**Kick-off: spherical robot for lunar cave exploration**

Our planetary robotics group wants to learn how a ball-shaped robot can explore lava tubes on the Moon. We build it for our own trials on Earth. A crane lowers it down a shaft, it maps the walls, lets go on the floor and rolls on into the cave. We need five a year.

**What it must do**
- Hang from our winch in shafts 50 m deep. The tether is an 8 mm aramid-reinforced cable; one pair carries 48 V, 3 A and the data.
- Carry two three-head lidars (60 x 102 x 220 mm, 2 kg, 30 W and 10 to 16 V each, 60 °C at most), four 29 mm cameras with panoramic lenses, and a small sensor unit. They need a view all round, free of dust, and a full turn of scanning in 10 s.
- Run two hours on its own 14.4 V supply at 110 W, starting at -20 °C, and one hour in the laboratory at 20 °C.
- Travel 150 m on a charge, get over 40 mm steps and climb slopes of 10 degrees.
- Never drop while it hangs, whatever command arrives. This holds at full weight and when we offload it to a sixth, as on the Moon.
- Recharge without being opened.

**Limits**
- 520 mm across when rolling, to pass our shaft collar.
- 35 kg on the tether, so that two people can carry it.
- 30,000 euros each, without lidars and cameras.

The maker is a small precision machine shop with three-axis mills. It has no money for series tooling, and one fitter builds each ball.

---

## What the shaft and the floor ask

I budget 26.5 kg, of which 1.5 kg stay on the tether, and size for 270 N on Earth. Offloaded to a sixth, that is about 43 N. The hard cases are the hanging ball, the 40 mm step and the heat in a closed ball.

The lidars set the size. Back to back, with the drives between them, their fronts lie 168 mm from the axis. The lens tips reach 220 mm, and the shell is 460 mm outside.

## One structure turns round the other

An inner frame carries lidars, cameras, electronics and battery. The outer structure is the clear shell with a hub at each pole. It turns on two hollow axles about the main axis. The same joint sweeps the lidars in the shaft and rolls the ball on the floor.

The battery hangs off the axis and puts the mass centre about 12 mm out. It also swings ±30 degrees along the axis. That moves the ball's centre by 2.1 kg x 90 mm x sin 30° / 25 kg = 3.8 mm, so the axis leans by about 19 degrees and the ball rolls in an arc.

## A step needs something to push with

| Choice | Taken | Rejected, and why |
|---|---|---|
| Drive | offset battery and 16 pushing rods | Moving mass alone: on a 40 mm step, a 520 mm ball needs its centre 139 mm ahead. With ballast at 180 mm, that is 27 of its 35 kg |
| Rod | two stages, 152 mm | One stage, 85 mm: in a 520 mm ball it could grow to 123 mm, and 149 are needed |
| Shell seam | on a meridian, between rods | On the equator it lies under the rolling track and in the sensors' plane all the time |
| Shell process | formed from sheet | Injection moulding: a large tool for ten halves a year |
| Release | latch locked by the load | Electric hook: one wrong command drops the ball |

Each hub holds eight rods, 45 degrees apart, in a plane 140 mm from the centre. A foot rests 181 mm from the axis, and the floor is 230 mm away. A rod that pushes until it stands 45 degrees behind must reach 230 / cos 45° - 181 = 144 mm.

A flat gearmotor turns a 1/4-20 lead screw. This moves the first tube and, by two flats, turns a hollow M10 x 1 screw that moves the second stage in step. Sixty-seven turns give 85 + 67 mm. The threads lock themselves, so the rods need no brakes.

At full reach the tube keeps 31 mm of guide and the tip 24 mm. A force of 90 N across the foot bends about 70 mm of free tip: 6.3 N m / 159 mm³ = 40 MPa, which is little for 7075.

## Force needed, force available

| Axis | Needed | Available |
|---|---|---|
| Main rotation | 270 N x 12 mm = 3.2 N m | 2.8 N m x 72/18 = 11.2, less gear loss 10.6 N m, from either of two motors |
| Battery swing | 2.1 kg x 9.81 x 90 mm = 1.9 N m | 5 N m, self-locking worm |
| Rod | 135 N, as two lift the ball | 0.39 N m / (0.59 + 0.81 mm) = about 280 N, less bearings, guides and wipers about 225 N in a straight push; a slanted rod loses more in its guides: at 45 degrees, 135 N upward take about 0.34 of the 0.39 N m |
| Pod | 270 N | 0.39 N m / 0.55 mm = about 710 N |

The screw figures assume greased threads at a friction of 0.12. At 0.2 a rod pushes only 140 N straight, and too little when slanted, so the friction has to be measured, also at -20 °C; if it is high, the rods need a stronger gearmotor. The main wheel's teeth see 10.6 N m / 36 mm = 294 N on 8 mm of width, about 120 MPa at the pinion's root, so both gears are hardened steel. Each axle runs in two 6805 bearings.

## A latch that no command can open under load

The tether's end grips a steel ram at the upper pole with four balls under a sprung sleeve. To let go, the pod draws the ram in and the shell lifts the sleeve.

The ball hangs on a sprung stem. Its spring gives 17.5 to 21.5 N, about half the offloaded weight. While the stem is pulled up, its head holds four more balls under the sleeve and blocks it. The pod then stalls against the shell. Whether the lock balls, their seats and the shell's pole bear its 710 N has to be worked out before a ball hangs on it. Only a slack tether frees the sleeve.

Contact pins in the latch carry power and data. They also reach a ram that is drawn in, so a flat ball can be charged. A second pod with the same drive pushes a foot out at the lower pole.

## A clear shell that also seals

Polycarbonate survives rocks better than acrylic. A half sphere has twice the area of its blank, so 8 mm sheet leaves 4 mm on average and about 2.5 mm at the crown. There the full weight dents it by 0.41 x 270 x 228 / (2300 x 2.5²) = 1.8 mm, and the lens tips have 6 mm. That is at rest: the blow as the ball comes down a 40 mm step is still to be calculated.

Silicone caps close the rod ports and wipe the tubes. Four filter vents let air out. The wall tapers by about 0.5 degrees. This turns the lidars' beams by about 0.3 degrees, which must be calibrated out.

## Pieces and how they are made

| Family | Material | Process and what it asks |
|---|---|---|
| Shell halves, seam straps | PC | thermoformed; holes drilled in a jig |
| Hubs, end blocks, battery case, cradle arms | 6061-T6 | milled; pockets and bearing seats open to a flat side |
| Rod housings and tubes, pod tubes | 6061-T6 | turned; the rods' slanted ends milled |
| Tip rods | 7075-T6 | turned, hard anodised |
| Guide bushes, tube liners | acetal | turned; slots open to a milling cutter |
| Lead screws, tip nuts; tube nuts, ram nuts, hollow screws | stainless 303; phosphor bronze | turned |
| Rams, latch body, sleeve, load stem | stainless 420 | turned, hardened where balls bear |
| Axles, pinions | 42CrMo4 | turned, hobbed, hardened |
| Decks, end discs, hub lids | 5052-H32 | laser-cut from stock gauges |
| Inner covers; ribs | ABS; PETG | thermoformed; printed |
| Shade | 5052-H32 | spun |
| Port seals | silicone | pressed in a simple mould |

The price aim decides for stock sheet, turned parts and one gearmotor type in all 18 rods and pods. Bearings, slip rings, encoders, main motors and the worm drive are bought too.

## Power, leads and heat

The pack holds 14.4 V x 21 Ah = 302 Wh, and two hours take 220 Wh. Tether power passes the latch, a coiled lead in the pod and a slip ring to the charger. Both slip rings feed the hubs. The battery's leads cross the swing axis, so they bend and keep their length. A magnet held to the shell works the main switch.

There is no radiator. The frame stores the heat at 110 W x 3600 s / 11 kJ/K = 36 K an hour.

## Building and opening it

1. Put battery, swing drive and charger on one deck, then add end blocks and lidars, and close the frame with the second deck.
2. Fit boards and cameras, wire them, close the inner cover and screw in the lenses.
3. Build and stroke each rod, screw eight to each hub, then fit the hubs and pods.
4. Bring the shell halves on from the sides, drive 16 seam screws and push in the port seals.
5. Build the latch, lamp and shade on the upper ram, and pot the tether.

For service the tether is let go first, as the shade reaches over the shell halves. Then the port seals and seam screws come out, and the halves lift off sideways.

## Check against the brief

| Target | Verdict |
|---|---|
| 50 m tether | to be tested, with the voltage drop |
| 520 mm | met: 460 mm, rods and pods drawn in |
| 35 kg | 26.5 kg budgeted; to be weighed |
| Scan turn in 10 s | to be tested: 6 s at 60 degrees/s between frame and shell, but the hanging shell is free to turn back, so the lidars turn more slowly than that. For 10 s the shell may take 24 of the 60 degrees/s, which has to be worked out from both inertias |
| View all round, no dust | to be tested, as rods, seam and straps cross the view, and dust can drift in below the shade. A low rim would stand in front of the lidars' upper heads: they look up to 49 degrees, and from their windows' upper edge that is 100 + (222 - 130) x tan 49° = 206 mm above the ball's centre at the shade's radius. So the rim is at 215 mm |
| 2 h from -20 °C | to be tested: 52 °C on average at the end, and the pack starts cold; its yield at -20 °C must be compared with the 220 Wh |
| 1 h at 20 °C | to be tested: 56 °C on average, and the lidars run hotter than their frame. Only 4 K are left to their 60 °C: if their own rise, still to be worked out, is more, the frame must store more heat |
| 150 m | a step of 181 mm takes 95 mm of stroke at 15 mm/s, or 6.3 s; that is 29 mm/s and about 200 m in two hours. To be tested, as the feet must slip 49 mm a step |
| 40 mm steps | to be tested: straight down, a rod lifts the ball 40 mm with 230 + 40 - 181 = 89 of its 152 mm, but the push over the edge has to be worked out with the feet's slip |
| 10 degree slopes | missed: 3 degrees on the battery alone, about 5 with rods. For 10 the mass centre must lie 230 mm x sin 10° = 40 mm out, which asks for ballast on the battery's side; its room, its share of the 35 kg, the load on the drives and on the tube above the latch, and how the ball still steers, as the swung battery then leans the axis far less, have to be worked out |
| No drop while hanging | missed: the latch's lock engages at both weights, as even 25 kg x 9.81 / 6 = 41 N beat the stem spring's 21.5 N, and an upper rod run out by mistake passes 60 mm below the shade's rim. On a low rim it would put 225 N x 209 mm / 47 mm³ = 1000 MPa on the 8 mm tube between latch and lamp, and bend it. But a ledge that takes the weight counts as floor, so the tether pod may draw in only while someone at the winch holds a switch that no command can bypass; how it acts over the tether's one pair has to be worked out. The model below has neither this switch nor the ballast for slopes yet, and no ball may be built from it before they are in |
| Recharge unopened | met; charging runs only with the main switch on and the pack between 2 and 43 °C |
| 30,000 euros | not costed, so parts and shop hours must be priced before release; served by stock sheet, the common gearmotor and the formed shell |

I accept two more limits. The ball can't find its tether again in the cave, and a warm room allows one hour at most.

design.py (build123d, millimetres) builds the pieces and their assembly, and ends with product, the parts list, where each made piece names the folder of its shop programs. Its other words: bodies: what moves as one, the first standing still; joins: how the copies of a body hold; joints: a tree, each at 0 in the pose drawn; stops: copies that meet at the end of a range; couples: gears, screws, belts and cables; springs: their two ends; cables: drawn only; order: each copy with the way it comes from, and how far; show: about six seconds of the product at work; stands: false if it is held, hung or bolted down; mounted: what a wall, door or bench holds; yearly: how many are made in a year; spec: the ratings, loads, sizes and flows of such a product; drives: what moves each axis. Part 1 of 4:

FILE: design.py
"""A spherical robot for lunar caves, hanging on its tether.

The outer structure (two stars of eight telescopic rods, two axial pods, clear shell) turns about the
inner structure (lidars, cameras, electronics, swinging battery). Z is the main axis. The pieces of a
star or of the frame have their origin at the ball's centre; those of a rod have it on the main axis,
with Z along the rod and X toward the equator.
"""
import math

from build123d import *


CHAMFER = 0.3
THIN_SHEET, SHEET, LID_SHEET, THIN_PLATE, PLATE, THICK_PLATE = 1.21, 1.52, 1.9, 2.28, 3.42, 4.76  # stock gauges
CLEARANCE = {2: 2.2, 3: 3.4, 4: 4.5}
PITCH = {2: 0.4, 3: 0.5, 4: 0.7, 6: 1}
COUNTERSINK = {2: 4.48, 3: 6.72, 4: 8.96}  # ISO 10642
FINE = 1  # pitch of all fine threads
RELIEF = 1.6  # width of a thread's relief groove
BOND = 0.08  # play of a seat that is filled with retaining compound
GLUE = 0.2  # play of a seat in plastic, which takes two-part polyurethane: anaerobic compounds crack polycarbonate
PIN_PRESS = 0.02  # twice the tolerance of a reamed hole
KEY_THREAD, KEY_DOG, KEY_DOG_LENGTH = 4, 2.5, 2  # ISO 4028 set screw
BOARD = 1.6
PIVOT_BEARING, MAIN_BEARING = (8, 16, 5), (25, 37, 7)  # 688, 6805
SCREW_BEARING, COLLAR_BEARING = (7, 13, 4.5), (10, 18, 5.5)  # thrust ball bearings F7-13M, F10-18M
PIVOT_SEAT, MAIN_SEAT = PIVOT_BEARING[1] - 0.01, MAIN_BEARING[1] - 0.01  # M7 in aluminium
SCREW_JOURNAL, SCREW_SEAT, COLLAR_SEAT = SCREW_BEARING[0] - 0.04, SCREW_BEARING[1] + 0.1, COLLAR_BEARING[1] + 0.1
WIPER_BORE, WIPER_CORD, WIPER_GROOVE = 13.5, 1.5, 2  # O-ring
WIPER_D = WIPER_BORE + 2 * WIPER_CORD


def turned(start, outside, inside=()):
    """Outer and inner corners (diameter, z) of a turned piece from its steps (diameter, up to z, chamfer, chamfer at its upper end)."""
    def corners(steps, way):
        points, begin = [], start
        for k, (d, end, *size) in enumerate(steps):
            for z, other, sense in ((begin, k - 1, 1), (end, k + 1, -1)):
                rise = way * (d - steps[other][0]) / 2 if 0 <= other < len(steps) else 1
                c = min(size[0 if sense > 0 else -1] if size else CHAMFER, rise) if d else 0
                points += [(d - 2 * way * c, z), (d, z + sense * c)][::sense] if c > 0 else [(d, z)]
            begin = end
        return [p for k, p in enumerate(points) if k == 0 or math.dist(p, points[k - 1]) > 1e-6]
    return corners(outside, 1), corners(inside or [(0, outside[-1][1])], -1)


def circle_of(radius, count, first=0):
    return [(radius * math.cos(a), radius * math.sin(a)) for a in (math.radians(first + 360 * k / count) for k in range(count))]


def mirrored(*points):
    """The points, and their mirror images in both axes."""
    return sorted({(x * i, y * j) for x, y in points for i in (1, -1) for j in (1, -1)})


# Shell: two halves, screwed together on a meridian between the rods, so that the ball rolls and looks out across the seam only twice a turn
SHELL_R, SHELL_WALL, RIM_BAND = 230, 4, 15
# The outside is the tool's side, and the band at the rim is milled to this wall. Beyond it the wall falls from about 5.5 to 2.5 at the crown, where the ball's weight on the Moon
# dents it by 0.3; the wedge of 0.5 degrees is taken out of the scans by the ring encoder's angle. It is drawn at its mean
SEAM_GAP, GASKET_THICK, GASKET_WIDTH = 0.8, 1, 3
STRAP_THICK, STRAP_WIDTH, STRAP_LENGTH, STRAP_LATITUDE = 4.25, 28, 290, 45  # four clear straps lie behind the seam, and leave the lenses their way
STRAP_R, STRAP_SCREWS, STRAP_STEP, STRAP_OFFSET, SCREW_SINK = SHELL_R - SHELL_WALL - 0.05, 4, 24.5, 2.3, 0.2  # step and offset in degrees
STRAP_INSERT = STRAP_R - 0.02
SEAM_HEAD, SEAM_SHOULDER, SEAM_THREAD = (7, 1.3), (4, 2.5), (3, 3.5)  # diameter and length; the shoulder tightens on the insert, and the head neither wedges nor clamps the shell
SEAM_HOLE, SEAM_RECESS, SEAM_RECESS_DEPTH = SEAM_SHOULDER[0] + 0.2, SEAM_HEAD[0] + 0.6, 1.7
# Four dust filters under the shade let the 40 litres of air out: a fall of 5 kPa/s leaves 1 kPa inside, which is 10 N on a seam screw
VENT_HOLE, VENT_FLANGE, VENT_MESH, VENT_ANGLE, VENT_SPREAD = 25, 29, 21, 18, 30  # the angles are from the tether's pole, and from the half's middle
PORT_D, POLE_HOLE = 55, 22.5
POLE_SEAL_D, POLE_SEAL_THICK = 29, 2

# Hub
RODS, ROD_PLANE = 8, 140
ROD_STEP = 360 / RODS
HUB_FLAT, HUB_BOTTOM, HUB_TOP = 62.5, 115, 165
HUB_RIM = HUB_TOP - LID_SHEET  # the lid's seam lies behind the rods
HUB_ROOM, HUB_FLOOR, HUB_PILOT, HUB_SOCKET = 104, 119, 22, 40
HUB_BOLTS = circle_of(19.5, 6)
HUB_POSTS, HUB_POST = circle_of(43, 4, ROD_STEP / 2), 35
HUB_BOARD_Z, HUB_BOARD_FLAT, HUB_BOARD_HOLE = HUB_FLOOR + HUB_POST, 46, 42
HUB_PLUG_FLAT, HUB_PLUG_ANGLE = 41, 1.5 * ROD_STEP  # two corners are cut back for plugs
SOCKET_SCREW = 58
HUB_LAMPS, HUB_LAMP_D, HUB_LAMP_Z, HUB_LAMP_BACK, HUB_LAMP_FRONT = 4, 8, 157.5, 53, 66  # sunk in every other corner, they shine out between the rods
HUB_LAMP_ANGLES = [ROD_STEP / 2 + 360 * k / HUB_LAMPS for k in range(HUB_LAMPS)]
LAMP_PLUG_R, LAMP_PLUG_TURN = 43.5, -16

# Rod
HOUSING_D, TUBE_D, TIP_D = 50, 30, 14
SLANT, HOUSING_END, FOOT_END, TIP_END, FOOT_BEVEL = 39, 171, 178.5, 181, 0.6
LEAD_D, LEAD_PITCH, LEAD_FLATS, HOLLOW_D = 6.35, 1.27, 4, 10  # 1/4-20 UNC with two flats, which turn a hollow screw of M10 x 1
TURNS = 67
STROKE, TIP_STROKE = TURNS * LEAD_PITCH, TURNS * FINE
GEARMOTOR_D, GEARMOTOR_LENGTH, GEARMOTOR_PILOT, GEARMOTOR_SHAFT, GEARMOTOR_FLAT, GEARMOTOR_REACH = 22, 43.5, 10, 4, 1.5, 6
GEARHEAD_LENGTH, FLAT_MOTOR_D, GEARMOTOR_RPM = 25, 20, 400
GEARMOTOR_HOLES = [(0, 8.5), (0, -8.5)]
SHAFT_PLAY, SHAFT_START, SHAFT_SOCKET, CHIP_ROOM = 0.05, 1, 5.3, 1  # the D socket of a screw, which starts so far from its motor's face
SPIGOT_START, SLEEVE_THREAD, SLEEVE_HEAD, SLEEVE_D, TUBE_START = 49, 32, 36, 25, 55
SLEEVE_PINS, SLEEVE_PIN_D, SLEEVE_PIN_DEPTH = [(13.5, 0), (-13.5, 0)], 2.5, 3
MOTOR_FACE, ROD_BEARING, COLLAR_D, COLLAR_END, END_PLAY = 68, 69.5, 12.6, 75.1, 0.2
SLEEVE_PILOT, SLEEVE_END, RETAINER_HOLE = GEARMOTOR_PILOT + 0.2, COLLAR_END + END_PLAY, 7
NUT_START, NUT_FLOOR, NUT_END, NUT_D, NUT_BOSS = SLEEVE_END + THIN_PLATE, 79.6, 86.9, 26, 9.6  # a cup: the collar's bearing lies round its threaded boss
HOLLOW_START, HOLLOW_BORE, HOLLOW_FLATS_END, HOLLOW_END, FLATS_PLAY = NUT_FLOOR + COLLAR_BEARING[2], 6.8, 112, 164, 0.15
LEAD_START, FLATS_START, LEAD_END = NUT_START - 0.4, HOLLOW_START - 1, 176
HOLLOW_COLLAR_END, HOLLOW_PILOT, NUT_BOSS_END = NUT_END - END_PLAY, LEAD_FLATS + 0.1, HOLLOW_START - END_PLAY
TIP_START, TIP_LUG, TIP_LUG_R, TIP_LUG_RELIEF, TIP_SEAT, TIP_NUT_D, TIP_BORE, TIP_BORE_END = 87.5, 3, 10, 1.65, 96.5, 12, 11, 175
LINER_D, LINER_PIN, LINER_WIPER = 25, 93, 168
LINER_SLOT_END = TIP_START + TIP_LUG + TIP_STROKE + 6  # longer than the stroke: the tip is set 72 out before the telescope is run home on its screw
HOUSING_FLOOR, BUSH_TAIL, BUSH_TAIL_D, BUSH_START, BUSH_D, BUSH_SCREW = 68, 76, 38, 134, 47, 145
TUBE_KEY, TUBE_KEY_D, TUBE_KEY_HEAD, SLOT_PLAY = 82.3, 3, 5.5, 0.2  # this screw pins the nut, and its head runs in the bush's slot, whose end stops both stages
BUSH_SLOT_END = TUBE_KEY + STROKE - SLOT_PLAY / 2
BUSH_ANGLES, BUSH_INSERT, BUSH_HOLE_END = (35, -35), BUSH_D / 2 - 0.1, 18  # two screws behind the rod clamp its wall on brass inserts in the bush
LINER_PIN_D, LINER_PIN_LENGTH, LINER_PIN_TOP, LINER_HOLE_END = 3, 5, 14.5, 9.3  # a spring pin, sunk in the tube's wall, stands in a blind hole of the liner
CENTRE_HOLE = 2  # for the tailstock
SEAL_END, SEAL_SKIRT, SEAL_SQUEEZE, SEAL_WIPE = 178, 12, 0.6, 0.2  # a clear soft cap fills each port, keys the shell to the housing and wipes the tube
TUBE_FIT, TIP_FIT = TUBE_D - 0.2, TIP_D - 0.12  # room for the hard anodising


def long_side(end, diameter):
    """Z up to which the blank for a slanted end reaches."""
    return math.ceil(end + diameter / 2 * math.tan(math.radians(SLANT)) + 0.5)


HOUSING = turned(SPIGOT_START, [(HUB_SOCKET - 0.05, HUB_FLAT, 0.5), (HOUSING_D, long_side(HOUSING_END, HOUSING_D))],
                 [(SLEEVE_THREAD, TUBE_START, 0), (SLEEVE_THREAD - FINE, HOUSING_FLOOR, 0), (BUSH_D - 1.5, BUSH_START), (BUSH_D, long_side(HOUSING_END, HOUSING_D))])
GUIDE_BUSH = turned(BUSH_TAIL, [(BUSH_TAIL_D, BUSH_START), (BUSH_D - 0.05, long_side(HOUSING_END, BUSH_D), 0.5)], [(TUBE_D, long_side(HOUSING_END, BUSH_D), 0.5)])
MOTOR_SLEEVE = turned(SPIGOT_START - 1.5, [(SLEEVE_HEAD, SPIGOT_START), (SLEEVE_THREAD - 1.6, SPIGOT_START + RELIEF), (SLEEVE_THREAD, TUBE_START - 0.5, 0.6), (SLEEVE_D, SLEEVE_END)],
                      [(GEARMOTOR_D + 0.3, MOTOR_FACE), (SLEEVE_PILOT, ROD_BEARING, 0), (SCREW_SEAT, SLEEVE_END)])
LEAD_SCREW = turned(MOTOR_FACE + SHAFT_START, [(SCREW_JOURNAL, ROD_BEARING + SCREW_BEARING[2]), (COLLAR_D, COLLAR_END, 0.2), (LEAD_D - 1.6, LEAD_START), (LEAD_D, LEAD_END, 0.8)])
ROD_TUBE = turned(TUBE_START, [(TUBE_FIT, long_side(FOOT_END, TUBE_D))], [(NUT_D + 0.4, NUT_START - 0.5), (NUT_D, NUT_END), (LINER_D, long_side(FOOT_END, TUBE_D), 0)])
TUBE_NUT = turned(NUT_START, [(NUT_D - 0.05, NUT_END, 0.2)], [(LEAD_D, NUT_BOSS_END, 0), (COLLAR_SEAT, NUT_END, 0, 0.2)])
TUBE_LINER = turned(NUT_END, [(LINER_D - 0.05, long_side(FOOT_END, LINER_D))], [(TIP_D, LINER_WIPER, CHAMFER, 0), (WIPER_D, LINER_WIPER + WIPER_GROOVE), (TIP_D, long_side(FOOT_END, LINER_D), 0)])
HOLLOW_SCREW = turned(HOLLOW_START, [(COLLAR_SEAT - 0.3, HOLLOW_COLLAR_END, 0.2), (HOLLOW_D - 1.3, HOLLOW_COLLAR_END + RELIEF), (HOLLOW_D, HOLLOW_END, 0.6)], [(HOLLOW_PILOT, HOLLOW_FLATS_END, 0), (HOLLOW_BORE, HOLLOW_END)])
TIP_NUT = turned(TIP_START, [(2 * TIP_LUG_R, TIP_START + TIP_LUG, 0), (TIP_NUT_D - BOND, TIP_SEAT - 0.2, 0.2)], [(HOLLOW_D, TIP_SEAT - 0.2, 0)])
TIP_ROD = turned(TIP_START + TIP_LUG, [(TIP_FIT, long_side(TIP_END, TIP_D), 0.2)], [(TIP_NUT_D, TIP_SEAT, 0.2), (TIP_BORE, TIP_BORE_END, 0), (0, long_side(TIP_END, TIP_D))])

# Pod
POD_D, POD_END, RAM_END = 30, 224, 229.5
POD_STROKE = 25
POD_THREAD, POD_MOTOR_FACE, POD_FLANGE, POD_FLANGE_D, POD_BASE_END = 27, 168, 122, 47, 179.5
POD_COLLAR, POD_WEB = 171, 178  # a thrust bearing lies on each: the lower one carries the hanging ball, the upper one a push
POD_NUT, POD_SCREW_D, POD_SCREW_END = POD_WEB + SCREW_BEARING[2], 6, 219.5
POD_SCREW_START, POD_WEB_START, POD_WEB_HOLE = POD_NUT - 0.3, POD_COLLAR + SCREW_BEARING[2], SCREW_BEARING[0] + 0.5
POD_MOTOR_HOLES = [(y, x) for x, y in GEARMOTOR_HOLES]
POD_NOTCH, POD_NOTCH_TOP = 7, 128  # open below, so that the leads are laid in with their plugs on
POD_SLOT, POD_SLOT_START, POD_SLOT_FLOOR = 5, 157, 9
POD_PINS, POD_PIN_D, POD_PIN_DEPTH = [(12, 0), (-12, 0)], 2.5, 3
# The ram's flange runs on two pins in the base, between their spacers and the tube's ceiling, so that only plain round metal passes the wiper
RAM_START, RAM_THREAD, RAM_FLANGE, RAM_FLANGE_D, RAM_NUT_HEAD = 187.5, 10, 189.5, 24, 1
POD_ROOM_END = RAM_FLANGE + POD_STROKE
GUIDE_R, GUIDE_ANGLE, GUIDE_D, GUIDE_LENGTH, GUIDE_PLAY, RAM_STOP_D = 9.3, 45, 3, 45, 0.2, 4.5
POD_GUIDES, RAM_GUIDES, GUIDE_START = circle_of(GUIDE_R, 2, GUIDE_ANGLE), circle_of(GUIDE_R, 2, GUIDE_ANGLE - 90), POD_ROOM_END - 0.3 - GUIDE_LENGTH
POD_RUN_OUT = 1.5  # of the thread; the tube clamps the hub's lid on the base's shoulder
RAM_GROOVE, RAM_FLOOR, RAM_HOLE_Z, RAM_HOLE_D = 4.1, 5.9, 198.5, 4
CONTACT_D, PAD_DEPTH, PINS_LENGTH, RAM_CHAMFER = 10, 3, 7, 1
LATCH_BALL, LATCH_GROOVE = 4, 223.5
LATCH_BALL_R = TIP_FIT / 2 + LATCH_BALL / 2 - 1  # the balls lie 1 deep in the ram's groove
PLUG_D, PLUG_HEAD, PLUG_START, PLUG_WIPER = 18, 22, 219, 225.8
POD_BASE = turned(HUB_FLOOR, [(POD_FLANGE_D, POD_FLANGE), (POD_D, HUB_RIM, 0.1), (POD_THREAD, POD_BASE_END, 0.6)],
                  [(GEARMOTOR_D + 0.1, POD_MOTOR_FACE), (SCREW_SEAT, POD_WEB_START, 0), (POD_WEB_HOLE, POD_WEB, 0), (SCREW_SEAT, POD_BASE_END)])
POD_SCREW = turned(POD_MOTOR_FACE + SHAFT_START, [(COLLAR_D, POD_COLLAR), (SCREW_JOURNAL, POD_SCREW_START - RELIEF, 0.2), (POD_SCREW_D - 1.3, POD_SCREW_START), (POD_SCREW_D, POD_SCREW_END, 0.6)])
POD_TUBE = turned(HUB_TOP, [(POD_D, POD_END, 0.1, CHAMFER)], [(POD_THREAD + 0.2, HUB_TOP + POD_RUN_OUT, 0.1), (POD_THREAD, POD_BASE_END + 1, 0), (POD_THREAD - FINE, POD_ROOM_END, 0), (TIP_D, PLUG_START - 0.2), (PLUG_D, POD_END)])
RAM = turned(RAM_START, [(RAM_FLANGE_D, RAM_FLANGE), (TIP_FIT, RAM_END, RAM_CHAMFER)], [(RAM_THREAD, RAM_START + 7, 0), (RAM_THREAD - FINE, RAM_END - PAD_DEPTH, 0), (CONTACT_D, RAM_END, 0)])
RAM_NUT = turned(RAM_START - RAM_NUT_HEAD, [(2 * RAM_FLOOR, RAM_START, 0.2), (RAM_THREAD - 1.4, RAM_START + RELIEF), (RAM_THREAD, RAM_START + 6.5, 0.6)], [(POD_SCREW_D, RAM_START + 6.5, 0)])
POD_FOOT = turned(RAM_END - PAD_DEPTH, [(CONTACT_D - BOND, RAM_END)])
POLE_PLUG = turned(PLUG_START, [(PLUG_D - GLUE / 2, POD_END), (PLUG_HEAD, RAM_END)], [(TIP_D + 0.1, PLUG_WIPER, CHAMFER, 0), (WIPER_D, PLUG_WIPER + WIPER_GROOVE), (TIP_D + 0.1, RAM_END, 0)])

# Inner cover
COVER_R, COVER_WALL, COVER_Z, COVER_GAP = 198, 2, 110.5, 0.2
SLOT_LEFT, SLOT_RIGHT = -23, 37  # inner faces of the two decks
DISC_R, DISC_HOLE, NOTCH_Y, NOTCH_X = 164, 52, 117, (-8, 13)
RIB_R, RIB_WIDTH, RIB_HEIGHT, RIB_ANGLE, RIB_SCREW_R = 150, 15.5, 7, 72, 156
RIB_SCREWS = [p for p in circle_of(RIB_SCREW_R, RODS, ROD_STEP / 2) if p[0] > 0]  # they lie behind the rods
INSERT_D, INSERT_LENGTH = 4, 4

# Main joint
MODULE, WHEEL_TEETH, PINION_TEETH, BACKLASH = 1, 72, 18, 0.08
MOTOR_Y = MODULE * (WHEEL_TEETH + PINION_TEETH) / 2
GEAR_BOTTOM, GEAR_TOP = 100, 108
BLOCK_BOTTOM, BLOCK_FLOOR, BLOCK_Y = 78, 99, 65
MAIN_MOTOR_D, MAIN_MOTOR_LENGTH, MAIN_MOTOR_FACE, MAIN_MOTOR_PILOT, MAIN_SHAFT = 36, 112, 91, 22, 8
MAIN_MOTOR_HOLES = circle_of(15, 4, 45)
WHEEL_ROOM, PINION_ROOM, COUNTERBORE_D, COUNTERBORE_DEPTH = 80, 28, 6, 3.3
BLOCK_SCREWS = [(y, z) for y in (-23, 23) for z in (83, 93)]
BLOCK_DOWELS, DOWEL_D, DOWEL_LENGTH = [(-60, 84), (60, 84)], 3, 8
DOWEL_HOLES, DOWEL_SLOTS = ([(y, z), (y, -z)] for y, z in BLOCK_DOWELS)
DISC_SCREWS = [(x, y) for x in (-18.5, 28) for y in (-52, 52)]
AXLE_START, AXLE_THREAD, AXLE_THREAD_START, AXLE_SCREW_Z, AXLE_NUT_START = 64.5, 24, 70, 67.2, 71.5
AXLE_BORE, AXLE_NUT_D, AXLE_NUT_FLATS = 14, 34, 30
AXLE_RELIEF = BLOCK_BOTTOM - 0.6  # the thread's relief reaches under the bearing, so that the nut clamps it
PINION_START, PINION_HUB, PINION_SCREW_Z = 93.5, 15, 96.5
PINION_KEY, PINION_KEY_LENGTH, PINION_KEYWAY = 2, 12, MAIN_SHAFT / 2 + 1  # DIN 6885
ROTOR_D, SLIP_RING_D, SLIP_RING_LENGTH, SLIP_FLANGE_D, SLIP_FLANGE = 8, 22, 26, 44, 2.4
SLIP_RING_HOLES, SLIP_POSTS, SLIP_POST = circle_of(17.5, 3, 60), [(28, -11), (28, 11)], 15
SLIP_PLATE_Z, SLIP_PLATE_R, SLIP_PLATE_END, SLIP_PLATE_HOLE = BLOCK_BOTTOM - SLIP_POST - PLATE, 22, 34, 10
READ_HEAD_HOLES, READ_HEAD_BASE = [(13, -9), (13, 9)], 2.5
WHEEL_D, PINION_D = (MODULE * (teeth + 2) for teeth in (WHEEL_TEETH, PINION_TEETH))
STUB_AXLE = turned(AXLE_START, [(16, AXLE_THREAD_START), (AXLE_THREAD, AXLE_RELIEF, 0.6), (AXLE_THREAD - 1.6, AXLE_RELIEF + RELIEF), (MAIN_BEARING[0], BLOCK_FLOOR), (28.5, GEAR_BOTTOM, 0), (WHEEL_D, GEAR_TOP, 0), (48, HUB_BOTTOM), (HUB_PILOT - 0.08, HUB_FLOOR + 2, 0.5)],
                   [(ROTOR_D + 0.1, BLOCK_BOTTOM, CHAMFER, 0), (AXLE_BORE, HUB_FLOOR + 2, 0.5)])
BEARING_SPACER = turned(BLOCK_BOTTOM + MAIN_BEARING[2], [(28.5, BLOCK_FLOOR - MAIN_BEARING[2])], [(MAIN_BEARING[0] + 0.1, BLOCK_FLOOR - MAIN_BEARING[2])])
AXLE_NUT = turned(AXLE_NUT_START, [(AXLE_NUT_D, BLOCK_BOTTOM - 1), (28.5, BLOCK_BOTTOM)], [(AXLE_THREAD, BLOCK_BOTTOM, 0)])
PINION = turned(PINION_START, [(PINION_HUB, GEAR_BOTTOM - 0.5), (PINION_D, GEAR_TOP + 0.5, 0)], [(MAIN_SHAFT + 0.02, GEAR_TOP + 0.5)])

# Lidars and cameras
LIDAR_FRONT, LIDAR_BACK, LIDAR_Z, LIDAR_FACET, LIDAR_ANGLE = 168, 66, 110, 34, 30
WINDOW_WIDTH, WINDOW_HEIGHT, WINDOW_CORNER, WINDOW_THICK, SIDE_WINDOW = 40, 42, 3, 2, 55
LIDAR_SEAMS, LIDAR_SEAM = (26, 33), 0.6  # between case, frame and base plate
LIDAR_HOLES, LIDAR_PLUG, LIDAR_SOCKET = [(156, 0), (122, 88), (122, -88)], 130, 10
CAMERA_R, CAMERA_SIZE, CAMERA_HOLE = 150, 29, 6
CAMERA_XY = CAMERA_R / math.sqrt(2)
LENS_D, LENS_TOP, LENS_TIP_D, LENS_TIP, LENS_BARREL, LENS_HOLE = 56, 213, 17, 220, 30, 35
LENS_HOLES = [(0, side * (COVER_R - COVER_WALL / 2) / math.sqrt(2)) for side in (1, -1)]
C_MOUNT = 25.4  # 1-32 UN
ARM_WIDTH, ARM_THICK, ARM_REACH, ARM_PAD, ARM_PAD_END, ARM_FOOT, ARM_SCREWS, ARM_FILLET = 16, 10, 93, 5, 118, 22, (7, 16), 3.5

# Battery swing
PIVOT_X, PIVOT_D, PIVOT_FLAT, SWING = 50, 8, 3.5, 30
BATTERY_LID, LID_THICK, BATTERY_END, BATTERY_WIDTH, BATTERY_LENGTH, BATTERY_ROUND = 98, THICK_PLATE, 178, 96, 120, 10
BATTERY_ROOM, BATTERY_ROOM_CORNER, BATTERY_FLOOR = (84, 114), 9, 4
BATTERY_SCREWS, PACK_LEAD, LID_NOTCH = mirrored((44.5, 50)), 51.5, (11, 14)
CRADLE_WIDTH, CRADLE_THICK, CRADLE_Y, CRADLE_SCREWS = 50, 8, 18, (-16, 16)
CRADLE_TAPPED, CRADLE_MIDDLE, PIVOT_HOLE = 13, CRADLE_Y + CRADLE_THICK / 2, KEY_DOG + 0.2
PILLOW_Y, PILLOW_THICK, PILLOW_WIDTH, PILLOW_TOP, PILLOW_SCREWS, PILLOW_LIP = 27, 10, 44, 62, (-16, 16), 13.6
PIVOT_START, PIVOT_END, ENCODER_X, ENCODER_HOLES = -34, 35, 6, (-13, 13)
WORM_BOX, WORM_BOX_Y, WORM_BOX_Z, WORM_MOTOR_LENGTH = (12, 70), 17, 20, 44
BRACKET_WIDTH, BRACKET_FOOT, BRACKET_END, BRACKET_RADIUS, BRACKET_Y, BRACKET_X, BRACKET_Z = 32, 51, 71, 7.2, (-9, 9), 64, 44
PACK_SIZE, PACK_GAP, PAD_SIZE, PAD_THICK = (80, 112, 67), 2.1, 58, 3
BUFFER_D, BUFFER_HEIGHT, BUFFER_Z = 15, 25, 60
PIVOT_SHAFT = turned(PIVOT_START, [(PIVOT_D - 0.01, PIVOT_END, 0.5)])

# Electronics on the left deck, as (y, z)
MAIN_BOARD_AT, MAIN_BOARD_SIZE, MAIN_BOARD_POST, BOARD_WASHER = (61, 0), (70, 180), 11, 0.5
MAIN_BOARD_HOLES = mirrored((31, 71), (31, 0))
MAIN_PLUGS = {  # x, y and turn of the main board's sockets; its -y end is toward the tether
    "Slip ring 1": (-30, -48, 90), "Main motor 1": (-28, -21, 90), "Main motor 2": (-28, 21, 90), "Slip ring 2": (-30, 54, 90), "Swing motor": (-22.5, 0, 90),
    "Hall 1": (-17, -47, 0), "Hall 2": (-19.5, 56, 90), "Ring encoder 1": (-17, -59, 0), "Ring encoder 2": (-15, 70, 0), "Swing encoder": (-10, 58, 90),
    "Charger": (-13, -82, 180), "Radio": (11, -70, 0), "Sensors": (30, 13, 90), "Battery": (14, 83.5, 0), "Heater": (-4, 70, 180), "Main switch": (-22, 84, 0),
    "Computer 1": (30, -53, 90), "Switch 1": (30, -41, 90), "Computer 2": (30, -27, 90), "Switch 2": (30, -15, 90), "Lidar 1": (28, 28, 90), "Lidar 2": (28, 40, 90),
}
COMPUTER_AT, COMPUTER_SIZE, COMPUTER_HOLES = [(-62, 45), (-62, -45)], (56, 85), [(0, -38.5), (0, 38.5)]
SWITCH_AT, SWITCH_SIZE, SWITCH_HOLES = [(-128, -46), (128, -46)], (44, 60), [(0, -26), (0, 26)]
RADIO_AT, SENSOR_AT, MODULE_SIZE, MODULE_HOLES = (-138, 44), (138, 44), (36, 52), [(0, -22), (0, 22)]
REED_AT, REED_SIZE, REED_HOLES, REED_CASE = (178, 0), (14, 44), [(0, -18), (0, 18)], (8, 1)  # the main switch, 50 under the shell's surface: a magnet held there sets and resets it
MODULE_BASE, JACK_SIZE, JACK_PITCH = 3, (10, 7, 3), 8.5
CHARGER_AT, CHARGER_SIZE, CHARGER_HOLES = (-126, 0), (48, 84), [(0, -38), (0, 38)]  # on the right deck, which takes its heat
COMPUTER_CASE, SWITCH_CASE, RADIO_CASE, SENSOR_CASE, CHARGER_CASE = (22, 4), (14, 5), (12, 2), (18, 1), (18, 3)  # height, jacks
DECK_NOTCH, DECK_CORNER = 66, 4  # the notches clear the stub axles' wheels
LEFT_WINDOWS = [(0, 0, 50, 140), (LIDAR_PLUG, 0, 26, 22), (-LIDAR_PLUG, 0, 26, 22), (60, 0, 40, 110)]
PACK_WINDOW = (PACK_LEAD, 0, 22, 16)  # the pack's leads cross the deck level with the pivot; their XT60 plug passes it
RIGHT_WINDOWS = [(0, 0, 2 * PILLOW_Y, 55), (44, -52, 40, 36), (-44, 52, 40, 36), (112, 0, 56, 100), PACK_WINDOW]

# Tether, shade and lamp, with the tether pod standing proud
TETHER_D, TETHER_END, RELEASE = 8, 850, 120
SHADE_R, SHADE_RIM, SHADE_SKIRT, SHADE_ROUND, SHADE_BEND = 222, 215, 220, 100, 40  # the lidars' highest ray passes this radius at 206, and the upper rods reach up to 155
SHADE_TOP, SHADE_CROWN = 385, 52
HEAD_D, HEAD_TOP, HEAD_ROUND, HEAD_THREAD, HEAD_ROOM_TOP = 40, 560, 6, 34, 510
HEAD_BOTTOM, HEAD_FILL = SHADE_TOP + THIN_SHEET, HEAD_THREAD - FINE - 0.2
GLOBE_D, GLOBE_Z, GLOBE_WALL, GLOBE_COLLAR = 50, 330, 1.5, 5
NECK_START, NECK_D, NECK_PLATE, NECK_PLATE_TOP, NECK_FLANGE, NECK_END, WELL_D = 349, 14, 28, 355, SHADE_TOP - 3, SHADE_TOP + 9, 24
LAMP_HOLES, LAMP_BOARD_HOLE, LAMP_PADS = [(9.5, 0), (-9.5, 0)], 9, [(1.6, -10.5), (-1.6, -10.5)]
# Latch: four balls lock in the ram's groove. As the ram comes in, the shell lifts the sleeve off them
RAM_OUT, LATCH_Z, LATCH_BALLS = RAM_END + POD_STROKE, LATCH_GROOVE + POD_STROKE, 4
LATCH_START, LATCH_FLANGE, LATCH_D, LATCH_RECESS, LATCH_THREAD_START, LATCH_TOP, LATCH_WAY = 242, 246, 20, 22.6, 278, 287, 5
LATCH_LIFT, LATCH_SLEEVE_D, LATCH_FUNNEL, SPRING_SEAT, SLEEVE_NECK_D, SLEEVE_LAND, SLEEVE_LAND_END = 4.5, 30, 2.7, 258, 25, LATCH_D + 0.15, 271.2
BALL_TRAVEL = LATCH_RECESS / 2 - LATCH_BALL / 2 - LATCH_BALL_R
# Load lock: the ball hangs on a sprung stem. From a pull of 17 N (it weighs 44 on the Moon) the stem's head stands behind four more balls, which block the sleeve:
# the pod's drive then stalls on the shell, whatever it is told. Only on a slack tether does the stem sink and let them into its waist
LOCK_BALL, LOCK_Z, STEM_TRAVEL, STEM_BORE, STEM_WAIST_D = 3, 272, 3, 16.2, 14
STEM_START, STEM_WAIST, STEM_COLLAR, STEM_POCKET, STEM_SHOULDER_D, STEM_NECK_D, STEM_END = 270.5, (274, 276.5), 278, 276.8, 13, 11, 291
STEM_D, STEM_NECK_HOLE = STEM_BORE - 0.1, STEM_NECK_D + 0.2
LOCK_BALL_R, LOCK_TRAVEL, LOCK_RECESS = (STEM_D + LOCK_BALL) / 2, (STEM_D - STEM_WAIST_D) / 2, STEM_D + 2 * LOCK_BALL + 0.1
# Keeper: it carries the contact pins and follows the ram out. It then shuts the mouth, keeps the balls in their holes and the sleeve cocked on them, so that the ram snaps
# in again under 7 N; its pins stand proud, and its lip centres them on a ram that is drawn in, so that a flat ball is charged too
KEEPER_LIP, KEEPER_FLANGE, KEEPER_END, KEEPER_BORE, KEEPER_POCKET, KEEPER_TRAVEL, PINS_START = 0.7, 265.5, 267.2, 15.2, 11.4, 14.3, RAM_OUT + 0.3
KEEPER_SEAT, KEEPER_LEDGE, STEM_LEDGE = PINS_START + PINS_LENGTH + 1, KEEPER_FLANGE - KEEPER_TRAVEL, STEM_START - STEM_TRAVEL
COUPLING_D, COUPLING_START, COUPLING_SEAT, COUPLING_SHOULDER, COUPLING_TOP_D, COUPLING_END = 34, 256, 279, 282, 25, 290
COUPLING_TAPPED, LATCH_NOSE, SLEEVE_TOP = LATCH_TOP - 1.5, LATCH_TOP - 2, COUPLING_SEAT - LATCH_LIFT
SPRINGS = {  # wire, outside, active coils, free length, lower and upper seat
    "Latch spring": (1.8, 29.4, 4, 26, SPRING_SEAT, COUPLING_SEAT),  # 5.5 to 10.5 N
    "Stem spring": (1.1, 15.8, 3, 25, STEM_COLLAR, LATCH_TOP),  # 17.5 to 21.5 N, against the keeper's
    "Keeper spring": (0.6, 10, 9, 46, KEEPER_SEAT, STEM_POCKET),  # 3.1 to 5.3 N
}
# The shade leans with the ball, whose mass centre is off its axis, and so stays out of the lidars' view, as the pendant is a stiff tube
PENDANT_BORE, PENDANT_HOLE, PENDANT_HOLE_D, SOCKET_DEPTH = 4, NECK_START - 8, 2.5, STEM_END - STEM_COLLAR
PENDANT_LOW, PENDANT_HIGH, PENDANT_NOSE_D = STEM_COLLAR, NECK_START + SOCKET_DEPTH, TETHER_D - 1.4
PENDANT_NOSE, PENDANT_STUD, SOCKET_UNTAPPED = 2.5, SOCKET_DEPTH + 1.5 * FINE, 2  # from its end, which bears on the socket's floor; the thread is M8 x 1
ACCESS_POINT, TETHER_HOLE = (NECK_END, 477), TETHER_D + 0.2
CONE_START, CONE_MOUTH, CONE_D, CONE_THROAT = ACCESS_POINT[1] + 0.3, 487, 17, 11.5  # the tether's aramid is fanned out and potted in this cone
CONE = [(CONE_D, CONE_MOUTH), (CONE_THROAT, HEAD_ROOM_TOP - 2), (CONE_THROAT, HEAD_ROOM_TOP)]
COAX_D, COAX_R, COAX_SLIT, TETHER_BUSH_LENGTH = 1.13, 4.7, 1.6, 15  # the antenna's lead is potted beside the tether, and leaves the head in the slit of a bush
ANTENNA, ANTENNA_D = (HEAD_TOP + 6, HEAD_TOP + 31), TETHER_D + 0.6  # a film round the tether, clear of the metal shade
TETHER_HEAD = turned(HEAD_BOTTOM, [(HEAD_D, HEAD_TOP, 0)], [(HEAD_THREAD + 0.4, HEAD_BOTTOM + 1.5), (HEAD_THREAD, HEAD_BOTTOM + 9, 0), (HEAD_THREAD - FINE, HEAD_ROOM_TOP, 0), (CONE_THROAT, HEAD_TOP, 0, CHAMFER)])
TETHER_CONE = turned(CONE_START, [(HEAD_FILL, HEAD_ROOM_TOP, 0.5)])[0], [(WELL_D, CONE_START), (WELL_D, CONE_MOUTH), *CONE]
LAMP_NECK = turned(NECK_START, [(NECK_PLATE, NECK_PLATE_TOP), (NECK_D, NECK_FLANGE), (HEAD_D, SHADE_TOP), (HEAD_THREAD, NECK_END, 0.6)],
                   [(TETHER_D, PENDANT_HIGH - SOCKET_UNTAPPED, 0), (TETHER_D - FINE, PENDANT_HIGH, 0), (LATCH_WAY, SHADE_TOP, 0), (WELL_D, NECK_END, 0)])
PENDANT = turned(PENDANT_LOW, [(PENDANT_NOSE_D, PENDANT_LOW + PENDANT_NOSE, 0.1), (TETHER_D, PENDANT_HIGH - PENDANT_NOSE, 0.7), (PENDANT_NOSE_D, PENDANT_HIGH, 0.1)], [(PENDANT_BORE, PENDANT_HIGH, 0)])
COUPLING = turned(COUPLING_START, [(COUPLING_D, COUPLING_SHOULDER, CHAMFER, 2), (COUPLING_TOP_D, COUPLING_END, 3)],
                  [(LATCH_SLEEVE_D + 0.4, COUPLING_SEAT), (LATCH_D, COUPLING_TAPPED, 0), (LATCH_D - FINE, LATCH_TOP, 0), (STEM_NECK_HOLE, COUPLING_END, 0.2, 0)])
LATCH_BODY = turned(LATCH_START, [(LATCH_RECESS - 0.2, LATCH_FLANGE, 0.6, 0.2), (LATCH_D, LATCH_NOSE, 0.7), (LATCH_D - 1.4, LATCH_TOP, 0.1)],
                    [(TIP_D, KEEPER_LEDGE, 1.5, 0.1), (KEEPER_BORE, STEM_LEDGE, 0.1), (STEM_BORE, LATCH_TOP)])
LATCH_SLEEVE = turned(LATCH_START - LATCH_LIFT, [(LATCH_SLEEVE_D, SPRING_SEAT), (SLEEVE_NECK_D, SLEEVE_TOP)],
                      [(LATCH_RECESS, LATCH_FLANGE, LATCH_FUNNEL, 0), (SLEEVE_LAND, SLEEVE_LAND_END, 0.6, LOCK_TRAVEL), (LOCK_RECESS, SLEEVE_TOP)])
LOAD_STEM = turned(STEM_START, [(STEM_D, STEM_WAIST[0], 0.1, LOCK_TRAVEL), (STEM_WAIST_D, STEM_WAIST[1]), (STEM_D, STEM_COLLAR, 0.2), (STEM_SHOULDER_D, LATCH_TOP, 0.1), (STEM_NECK_D, STEM_END)],
                   [(KEEPER_POCKET, STEM_POCKET, 0), (LATCH_WAY, PENDANT_LOW, 0), (TETHER_D - FINE, PENDANT_LOW + SOCKET_UNTAPPED, 0), (TETHER_D, STEM_END, 0)])
KEEPER_FACE = TIP_FIT - 2 * RAM_CHAMFER + 0.1
KEEPER = (turned(RAM_OUT - KEEPER_LIP, [(TIP_FIT, KEEPER_FLANGE, 0), (KEEPER_BORE - 0.2, KEEPER_END, 0.1, CHAMFER)])[0],
          [(KEEPER_FACE + 2 * KEEPER_LIP, RAM_OUT - KEEPER_LIP), (KEEPER_FACE, RAM_OUT),
           *turned(RAM_OUT, [(TIP_FIT, KEEPER_END)], [(CONTACT_D, PINS_START + PINS_LENGTH, 0), (LATCH_WAY, KEEPER_SEAT, 0), (KEEPER_POCKET, KEEPER_END, 0)])[1]])


UP = (Align.CENTER, Align.CENTER, Align.MIN)
DOWN = (Align.CENTER, Align.CENTER, Align.MAX)


def half_section(outline):
    """The face that is revolved about Z."""
    outer, inner = outline
    return Face(Wire.make_polygon([(d / 2, 0, z) for d, z in outer + inner[::-1]]))


def facing(point, way):
    """A place whose Z points out of the metal."""
    return Plane(origin=point, z_dir=way).location


def slant(end):
    """The plane of a rod's end, tangent to the shell."""
    return Pos(0, 0, end) * Rot(0, -SLANT, 0)


def centre_hole(z, way=1):
    """The cone that the tailstock leaves in an end."""
    return facing((0, 0, z), (0, 0, -way)) * Solid.make_cone(CENTRE_HOLE / 2, 0, CENTRE_HOLE * math.cos(math.radians(30)))


def slot(start, end, width, plane):
    """A slot with round ends along Z, on a plane whose Y is Z."""
    with BuildSketch(mode=Mode.PRIVATE) as way, Locations((0, (start + end) / 2)):
        SlotCenterToCenter(end - start, width, rotation=90)
    return plane * way.face()


def flatted(d, *flats):
    """A circle with a flat at each of these X."""
    with BuildSketch(mode=Mode.PRIVATE) as section:
        Circle(d / 2)
        with Locations(*[(x + math.copysign(d / 2, x), 0) for x in flats]):
            Rectangle(d, d, mode=Mode.SUBTRACT)
    return section.face()


def drilled(d, start, end):
    """A hole along Z that ends in the drill's point."""
    return Pos(0, 0, start) * Solid.make_cylinder(d / 2, end - start) + Pos(0, 0, end) * Solid.make_cone(d / 2, 0, 0.3 * d)


SHAFT_SECTION = (GEARMOTOR_SHAFT + SHAFT_PLAY, GEARMOTOR_FLAT + SHAFT_PLAY)
FLATS_SECTION = (LEAD_D + 2 * FLATS_PLAY, (LEAD_FLATS + FLATS_PLAY) / 2, -(LEAD_FLATS + FLATS_PLAY) / 2)


def shaft_socket(start):
    """The broached socket for a gearmotor's D shaft, and the pilot hole that takes its chips."""
    return Solid.extrude(Pos(0, 0, start) * flatted(*SHAFT_SECTION), (0, 0, SHAFT_SOCKET)) + drilled(2 * GEARMOTOR_FLAT, start, start + SHAFT_SOCKET + CHIP_ROOM)


def gear_face(teeth, phase=0):
    """Involute teeth of 20 degrees; one tooth points along the phase angle."""
    pitch = MODULE * teeth / 2
    base, root, tip = pitch * math.cos(math.radians(20)), pitch - 1.25 * MODULE, pitch + MODULE
    involute = lambda r: math.tan(a := math.acos(min(base / r, 1))) - a
    half = lambda r: (math.pi * MODULE / 2 - BACKLASH) / (2 * pitch) + involute(pitch) - involute(r)
    at = lambda r, a: Vector(r * math.cos(a), r * math.sin(a))
    low, step, edges = max(root, base), 2 * math.pi / teeth, []
    for middle in (math.radians(phase) + k * step for k in range(teeth)):
        for side in (-1, 1):
            edges.append(Edge.make_three_point_arc(*(at(r, middle + side * half(r)) for r in (low, (low + tip) / 2, tip))))
            if low > root:
                edges.append(Edge.make_line(at(root, middle + side * half(low)), at(low, middle + side * half(low))))
        edges.append(Edge.make_line(at(tip, middle - half(tip)), at(tip, middle + half(tip))))
        edges.append(Edge.make_line(at(root, middle + half(low)), at(root, middle + step - half(low))))
    return Face(Wire(edges))


# ---- Rods

BUSH_HOLES = [Rot(0, 0, angle) * facing((0, 0, BUSH_SCREW), (1, 0, 0)) for angle in BUSH_ANGLES]


def make_rod_housing():
    with BuildPart() as housing:
        revolve(half_section(HOUSING), Axis.Z)
        split(bisect_by=Plane(slant(HOUSING_END)), keep=Keep.BOTTOM)
        with Locations(facing((0, 0, SOCKET_SCREW), (1, 0, 0))):
            Hole(3 / 2)
        with Locations(*BUSH_HOLES):
            Cylinder(CLEARANCE[3] / 2, HOUSING_D, align=UP, mode=Mode.SUBTRACT)
    return housing.part


def make_guide_bush():
    with BuildPart() as bush:
        revolve(half_section(GUIDE_BUSH), Axis.Z)
        split(bisect_by=Plane(slant(HOUSING_END)), keep=Keep.BOTTOM)
        extrude(slot(BUSH_TAIL, BUSH_SLOT_END, TUBE_KEY_HEAD + SLOT_PLAY, Plane.YZ), BUSH_D, mode=Mode.SUBTRACT)
        with Locations(*[hole * Pos(0, 0, BUSH_HOLE_END) for hole in BUSH_HOLES]):
            Cylinder(INSERT_D / 2, BUSH_D, align=UP, mode=Mode.SUBTRACT)
    return bush.part


def make_motor_sleeve():
    with BuildPart() as sleeve:
        revolve(half_section(MOTOR_SLEEVE), Axis.Z)
        with Locations(*[(x, y, MOTOR_FACE) for x, y in GEARMOTOR_HOLES]):
            Cylinder(CLEARANCE[2] / 2, SLEEVE_END - MOTOR_FACE, align=UP, mode=Mode.SUBTRACT)
        with Locations(*[(x, y, SPIGOT_START - 1.5) for x, y in SLEEVE_PINS]):  # for a pin spanner
            Cylinder(SLEEVE_PIN_D / 2, SLEEVE_PIN_DEPTH, align=UP, mode=Mode.SUBTRACT)
    return sleeve.part


def make_lead_screw():
    with BuildPart() as screw:
        revolve(half_section(LEAD_SCREW), Axis.Z)
        add([centre_hole(LEAD_END), shaft_socket(MOTOR_FACE + SHAFT_START)], mode=Mode.SUBTRACT)
        with Locations(*[(side * (LEAD_FLATS + LEAD_D) / 2, 0, FLATS_START) for side in (1, -1)]):
            Box(LEAD_D, LEAD_D, LEAD_END, align=UP, mode=Mode.SUBTRACT)
    return screw.part


def make_bearing_retainer():
    with BuildPart() as retainer:
        with BuildSketch():
            Circle(SLEEVE_D / 2)
            Circle(RETAINER_HOLE / 2, mode=Mode.SUBTRACT)
        extrude(amount=THIN_PLATE)
        with Locations(*[(x, y, THIN_PLATE) for x, y in GEARMOTOR_HOLES]):
            CounterSinkHole(CLEARANCE[2] / 2, COUNTERSINK[2] / 2 + SCREW_SINK, counter_sink_angle=90)
    return retainer.part


def foot_outline(grown=0):
    """The ellipse in which a tube's bevel meets its slanted face, or a wider one further down the bevel."""
    with BuildSketch(mode=Mode.PRIVATE) as outline:
        Ellipse(TUBE_FIT / 2 / math.cos(math.radians(SLANT)) - FOOT_BEVEL + grown, TUBE_FIT / 2 - FOOT_BEVEL + grown)
    return outline.face()


def make_rod_tube():
    with BuildPart() as tube:
        revolve(half_section(ROD_TUBE), Axis.Z)
        split(bisect_by=Plane(slant(FOOT_END)), keep=Keep.BOTTOM)
        with BuildPart(mode=Mode.PRIVATE) as bevel:
            with Locations(slant(FOOT_END)):
                Box(2 * TUBE_D, 2 * TUBE_D, 8 * FOOT_BEVEL, align=DOWN)
            loft([slant(FOOT_END) * Pos(0, 0, -down) * foot_outline(down) for down in (-FOOT_BEVEL, 9 * FOOT_BEVEL)], mode=Mode.SUBTRACT)
        add(bevel.part, mode=Mode.SUBTRACT)
        for z, d in ((TUBE_KEY, TUBE_KEY_D + 0.1), (LINER_PIN, LINER_PIN_D)):
            with Locations(facing((0, 0, z), (1, 0, 0))):
                Cylinder(d / 2, TUBE_D, align=UP, mode=Mode.SUBTRACT)
    return tube.part

def make_tube_liner():
    with BuildPart() as liner:
        revolve(half_section(TUBE_LINER), Axis.Z)
        split(bisect_by=Plane(slant(FOOT_END)), keep=Keep.BOTTOM)
        extrude(slot(NUT_END, LINER_SLOT_END, TIP_LUG + SLOT_PLAY, Plane.YZ), -LINER_D, mode=Mode.SUBTRACT)
        with Locations(facing((LINER_HOLE_END, 0, LINER_PIN), (1, 0, 0))):
            Cylinder(LINER_PIN_D / 2, LINER_D, align=UP, mode=Mode.SUBTRACT)
    return liner.part


def make_tube_nut():
    with BuildPart() as nut:
        revolve(half_section(TUBE_NUT), Axis.Z)
        with BuildSketch(Plane.XY.offset(NUT_FLOOR)):
            Circle(COLLAR_SEAT / 2)
            Circle(NUT_BOSS / 2, mode=Mode.SUBTRACT)
        extrude(amount=COLLAR_BEARING[2], mode=Mode.SUBTRACT)
        with Locations(facing((NUT_D / 2, 0, TUBE_KEY), (1, 0, 0))):
            Hole(TUBE_KEY_D / 2, (NUT_D - COLLAR_SEAT) / 2 + 1)
    return nut.part


def make_hollow_screw():
    with BuildPart() as screw:
        revolve(half_section(HOLLOW_SCREW), Axis.Z)
        extrude(Pos(0, 0, HOLLOW_START) * flatted(*FLATS_SECTION), HOLLOW_FLATS_END - HOLLOW_START, dir=(0, 0, 1), mode=Mode.SUBTRACT)
    return screw.part


def tip_flange():
    """It goes on as the tip's surface, and its lug runs in the liner's slot."""
    with BuildSketch(mode=Mode.PRIVATE) as flange:
        Circle(TIP_FIT / 2)
        Rectangle(TIP_LUG_R + 1, TIP_LUG, align=(Align.MAX, Align.CENTER))
        with Locations(*[(-TIP_D / 2, side * (TIP_LUG / 2 + TIP_LUG_RELIEF)) for side in (1, -1)]):
            Circle(TIP_LUG_RELIEF, mode=Mode.SUBTRACT)
    return flange.face()


def make_tip_nut():
    with BuildPart() as nut:
        revolve(half_section(TIP_NUT), Axis.Z)
        with BuildSketch(Plane.XY.offset(TIP_START)):
            Circle(TIP_D)
            add(tip_flange(), mode=Mode.SUBTRACT)
        extrude(amount=TIP_LUG, mode=Mode.SUBTRACT)
    return nut.part


def make_tip_rod():
    with BuildPart() as rod:
        revolve(half_section(TIP_ROD), Axis.Z)
        split(bisect_by=Plane(slant(TIP_END)), keep=Keep.BOTTOM)
        add(drilled(TIP_BORE, TIP_SEAT, TIP_BORE_END), mode=Mode.SUBTRACT)
    return rod.part


def slanted_plug(d, start, end):
    """A round plug on the rod's axis between two slanted faces."""
    with BuildPart(mode=Mode.PRIVATE) as plug:
        with Locations((0, 0, start)):
            Cylinder(d / 2, 2 * (end - start + d))
        split(bisect_by=Plane(slant(start)), keep=Keep.TOP)
        split(bisect_by=Plane(slant(end)), keep=Keep.BOTTOM)
    return plug.part


SEAL_START, SEAL_D, SEAL_BORE, SEAL_LIP = HOUSING_END - SEAL_SKIRT, PORT_D + 2 * SEAL_SQUEEZE, HOUSING_D - 2 * SEAL_SQUEEZE, TUBE_FIT - 2 * SEAL_WIPE


def make_port_seal():
    with BuildPart() as seal:
        add(slanted_plug(SEAL_D, SEAL_START, SEAL_END))
        add(slanted_plug(SEAL_BORE, SEAL_START - 1, HOUSING_END), mode=Mode.SUBTRACT)
        Hole(SEAL_LIP / 2, 2 * SHELL_R)
    return seal.part


# ---- Hubs, pods and shell


def make_hub():
    with BuildPart() as hub:
        with BuildSketch(Plane.XY.offset(HUB_BOTTOM)):
            RegularPolygon(HUB_FLAT, RODS, major_radius=False, rotation=ROD_STEP / 2)
            Circle(HUB_PILOT / 2, mode=Mode.SUBTRACT)
        extrude(amount=HUB_RIM - HUB_BOTTOM)
        with Locations((0, 0, HUB_FLOOR)):
            Cylinder(HUB_ROOM / 2, HUB_TOP, align=UP, mode=Mode.SUBTRACT)
            with Locations(*HUB_BOLTS):
                Hole(CLEARANCE[4] / 2)
            with Locations(*HUB_POSTS):
                Hole(3 / 2)
        with PolarLocations(HUB_FLAT, RODS), Locations(facing((0, 0, ROD_PLANE), (1, 0, 0))):
            Cylinder(HUB_SOCKET / 2, 16, align=DOWN, mode=Mode.SUBTRACT)
        with PolarLocations(SOCKET_SCREW, RODS), Locations(facing((0, 0, HUB_RIM), (0, 0, 1)), facing((0, 0, HUB_BOTTOM), (0, 0, -1))):
            CounterSinkHole(CLEARANCE[3] / 2, COUNTERSINK[3] / 2, depth=8, counter_sink_angle=90)
        with PolarLocations(0, HUB_LAMPS, HUB_LAMP_ANGLES[0]), Locations(facing((HUB_ROOM / 2 - 1, 0, HUB_LAMP_Z), (1, 0, 0))):
            Cylinder((HUB_LAMP_D + 0.1) / 2, HUB_FLAT, align=UP, mode=Mode.SUBTRACT)
    return hub.part


def make_hub_lid():
    with BuildPart() as lid:
        with BuildSketch():
            RegularPolygon(HUB_FLAT - 0.1, RODS, major_radius=False, rotation=ROD_STEP / 2)
            Circle(POD_THREAD / 2 + 0.1, mode=Mode.SUBTRACT)
        extrude(amount=LID_SHEET)
    return lid.part


def make_hub_board():
    with BuildPart() as board:
        with BuildSketch():
            RegularPolygon(HUB_BOARD_FLAT, RODS, major_radius=False, rotation=ROD_STEP / 2)
            Rectangle(2 * HUB_PLUG_FLAT, HUB_ROOM, rotation=HUB_PLUG_ANGLE, mode=Mode.INTERSECT)
            Circle(HUB_BOARD_HOLE / 2, mode=Mode.SUBTRACT)
            with Locations(*HUB_POSTS):
                Circle(3.2 / 2, mode=Mode.SUBTRACT)
        extrude(amount=BOARD)
    return board.part


def make_pod_base():
    with BuildPart() as base:
        revolve(half_section(POD_BASE), Axis.Z)
        with Locations(*[(x, y, HUB_FLOOR) for x, y in HUB_BOLTS]):
            Cylinder(CLEARANCE[4] / 2, POD_FLANGE - HUB_FLOOR, align=UP, mode=Mode.SUBTRACT)
        with Locations(*[(x, y, POD_MOTOR_FACE) for x, y in POD_MOTOR_HOLES]):
            Cylinder(CLEARANCE[2] / 2, POD_BASE_END - POD_MOTOR_FACE, align=UP, mode=Mode.SUBTRACT)
        with Locations(*[(x, y, POD_MOTOR_FACE) for x, y in POD_GUIDES]):
            Cylinder((GUIDE_D - PIN_PRESS) / 2, POD_BASE_END - POD_MOTOR_FACE, align=UP, mode=Mode.SUBTRACT)
        with Locations((0, 0, POD_NOTCH_TOP)):
            Box(POD_NOTCH, 2 * POD_FLANGE_D, POD_NOTCH_TOP, align=DOWN, mode=Mode.SUBTRACT)
        extrude(slot(POD_SLOT_START, POD_BASE_END, POD_SLOT, Plane.XZ.offset(POD_SLOT_FLOOR)), POD_THREAD, mode=Mode.SUBTRACT)  # way for the tether's lead
    return base.part


def make_pod_screw():
    with BuildPart() as screw:
        revolve(half_section(POD_SCREW), Axis.Z)
        add([centre_hole(POD_SCREW_END), shaft_socket(POD_MOTOR_FACE + SHAFT_START)], mode=Mode.SUBTRACT)
    return screw.part


def make_pod_tube():
    with BuildPart() as tube:
        revolve(half_section(POD_TUBE), Axis.Z)
        with Locations(*[(x, y, POD_END) for x, y in POD_PINS]):  # for a pin spanner
            Hole(POD_PIN_D / 2, POD_PIN_DEPTH)
    return tube.part


def make_ram():
    with BuildPart() as ram:
        revolve(half_section(RAM), Axis.Z)
        with Locations((0, 0, LATCH_GROOVE)):
            Torus(LATCH_BALL_R, LATCH_BALL / 2, mode=Mode.SUBTRACT)
        with Locations(*[(x, y, RAM_START) for x, y in RAM_GUIDES]):
            Cylinder((GUIDE_D + GUIDE_PLAY) / 2, RAM_FLANGE - RAM_START, align=UP, mode=Mode.SUBTRACT)
        extrude(slot(RAM_START, RAM_HOLE_Z, RAM_GROOVE, Plane.XZ.offset(RAM_FLOOR)), TIP_D, mode=Mode.SUBTRACT)  # the lead lies in this groove, which stays behind the wiper
        with Locations(facing((0, 0, RAM_HOLE_Z), (0, -1, 0))):
            Cylinder(RAM_HOLE_D / 2, TIP_D, align=UP, mode=Mode.SUBTRACT)
    return ram.part


def make_ram_nut():
    with BuildPart() as nut:
        revolve(half_section(RAM_NUT), Axis.Z)
    return nut.part


def make_pod_foot():
    with BuildPart() as foot:
        revolve(half_section(POD_FOOT), Axis.Z)
    return foot.part


def make_pole_plug():
    with BuildPart() as plug:
        revolve(half_section(POLE_PLUG), Axis.Z)
    return plug.part


def make_pole_seal():
    with BuildPart() as seal:
        with BuildSketch():
            Circle(POLE_SEAL_D / 2)
            Circle(PLUG_HEAD / 2 - 0.1, mode=Mode.SUBTRACT)
        extrude(amount=POLE_SEAL_THICK)
    return seal.part


def dome_section(radius, wall, start):
    """Half section of a spherical shell, from its rim at z = start up to its pole."""
    with BuildSketch(Plane.XZ, mode=Mode.PRIVATE) as section:
        Circle(radius)
        Circle(radius - wall, mode=Mode.SUBTRACT)
        with Locations((0, start)):
            Rectangle(2 * radius, 2 * radius, align=Align.MIN, mode=Mode.INTERSECT)
    return section.face().moved(Plane.XZ.location)


# A shell half has its crown along Z and the main axis along X. Two straps are bonded behind its +Y rim; its -Y rim is screwed to those of the other half.
PORT_ANGLES = [ROD_STEP * (k + 0.5) - 90 for k in range(RODS // 2)]
STRAP_PLACES = [Rot(0, 0, side * STRAP_LATITUDE) * Rot(-90, 0, 0) * Rot(0, 0, 180) for side in (1, -1)]
STRAP_HOLES = [Rot(0, STRAP_STEP * (k - (STRAP_SCREWS - 1) / 2), 0) * Rot(STRAP_OFFSET, 0, 0) for k in range(STRAP_SCREWS)]
SEAM_HOLES = [Rot(180, 0, 0) * strap * hole for strap in STRAP_PLACES for hole in STRAP_HOLES]
VENT_HOLES = [Rot(side * VENT_SPREAD, 0, 0) * Rot(0, 90 - VENT_ANGLE, 0) for side in (1, -1)]
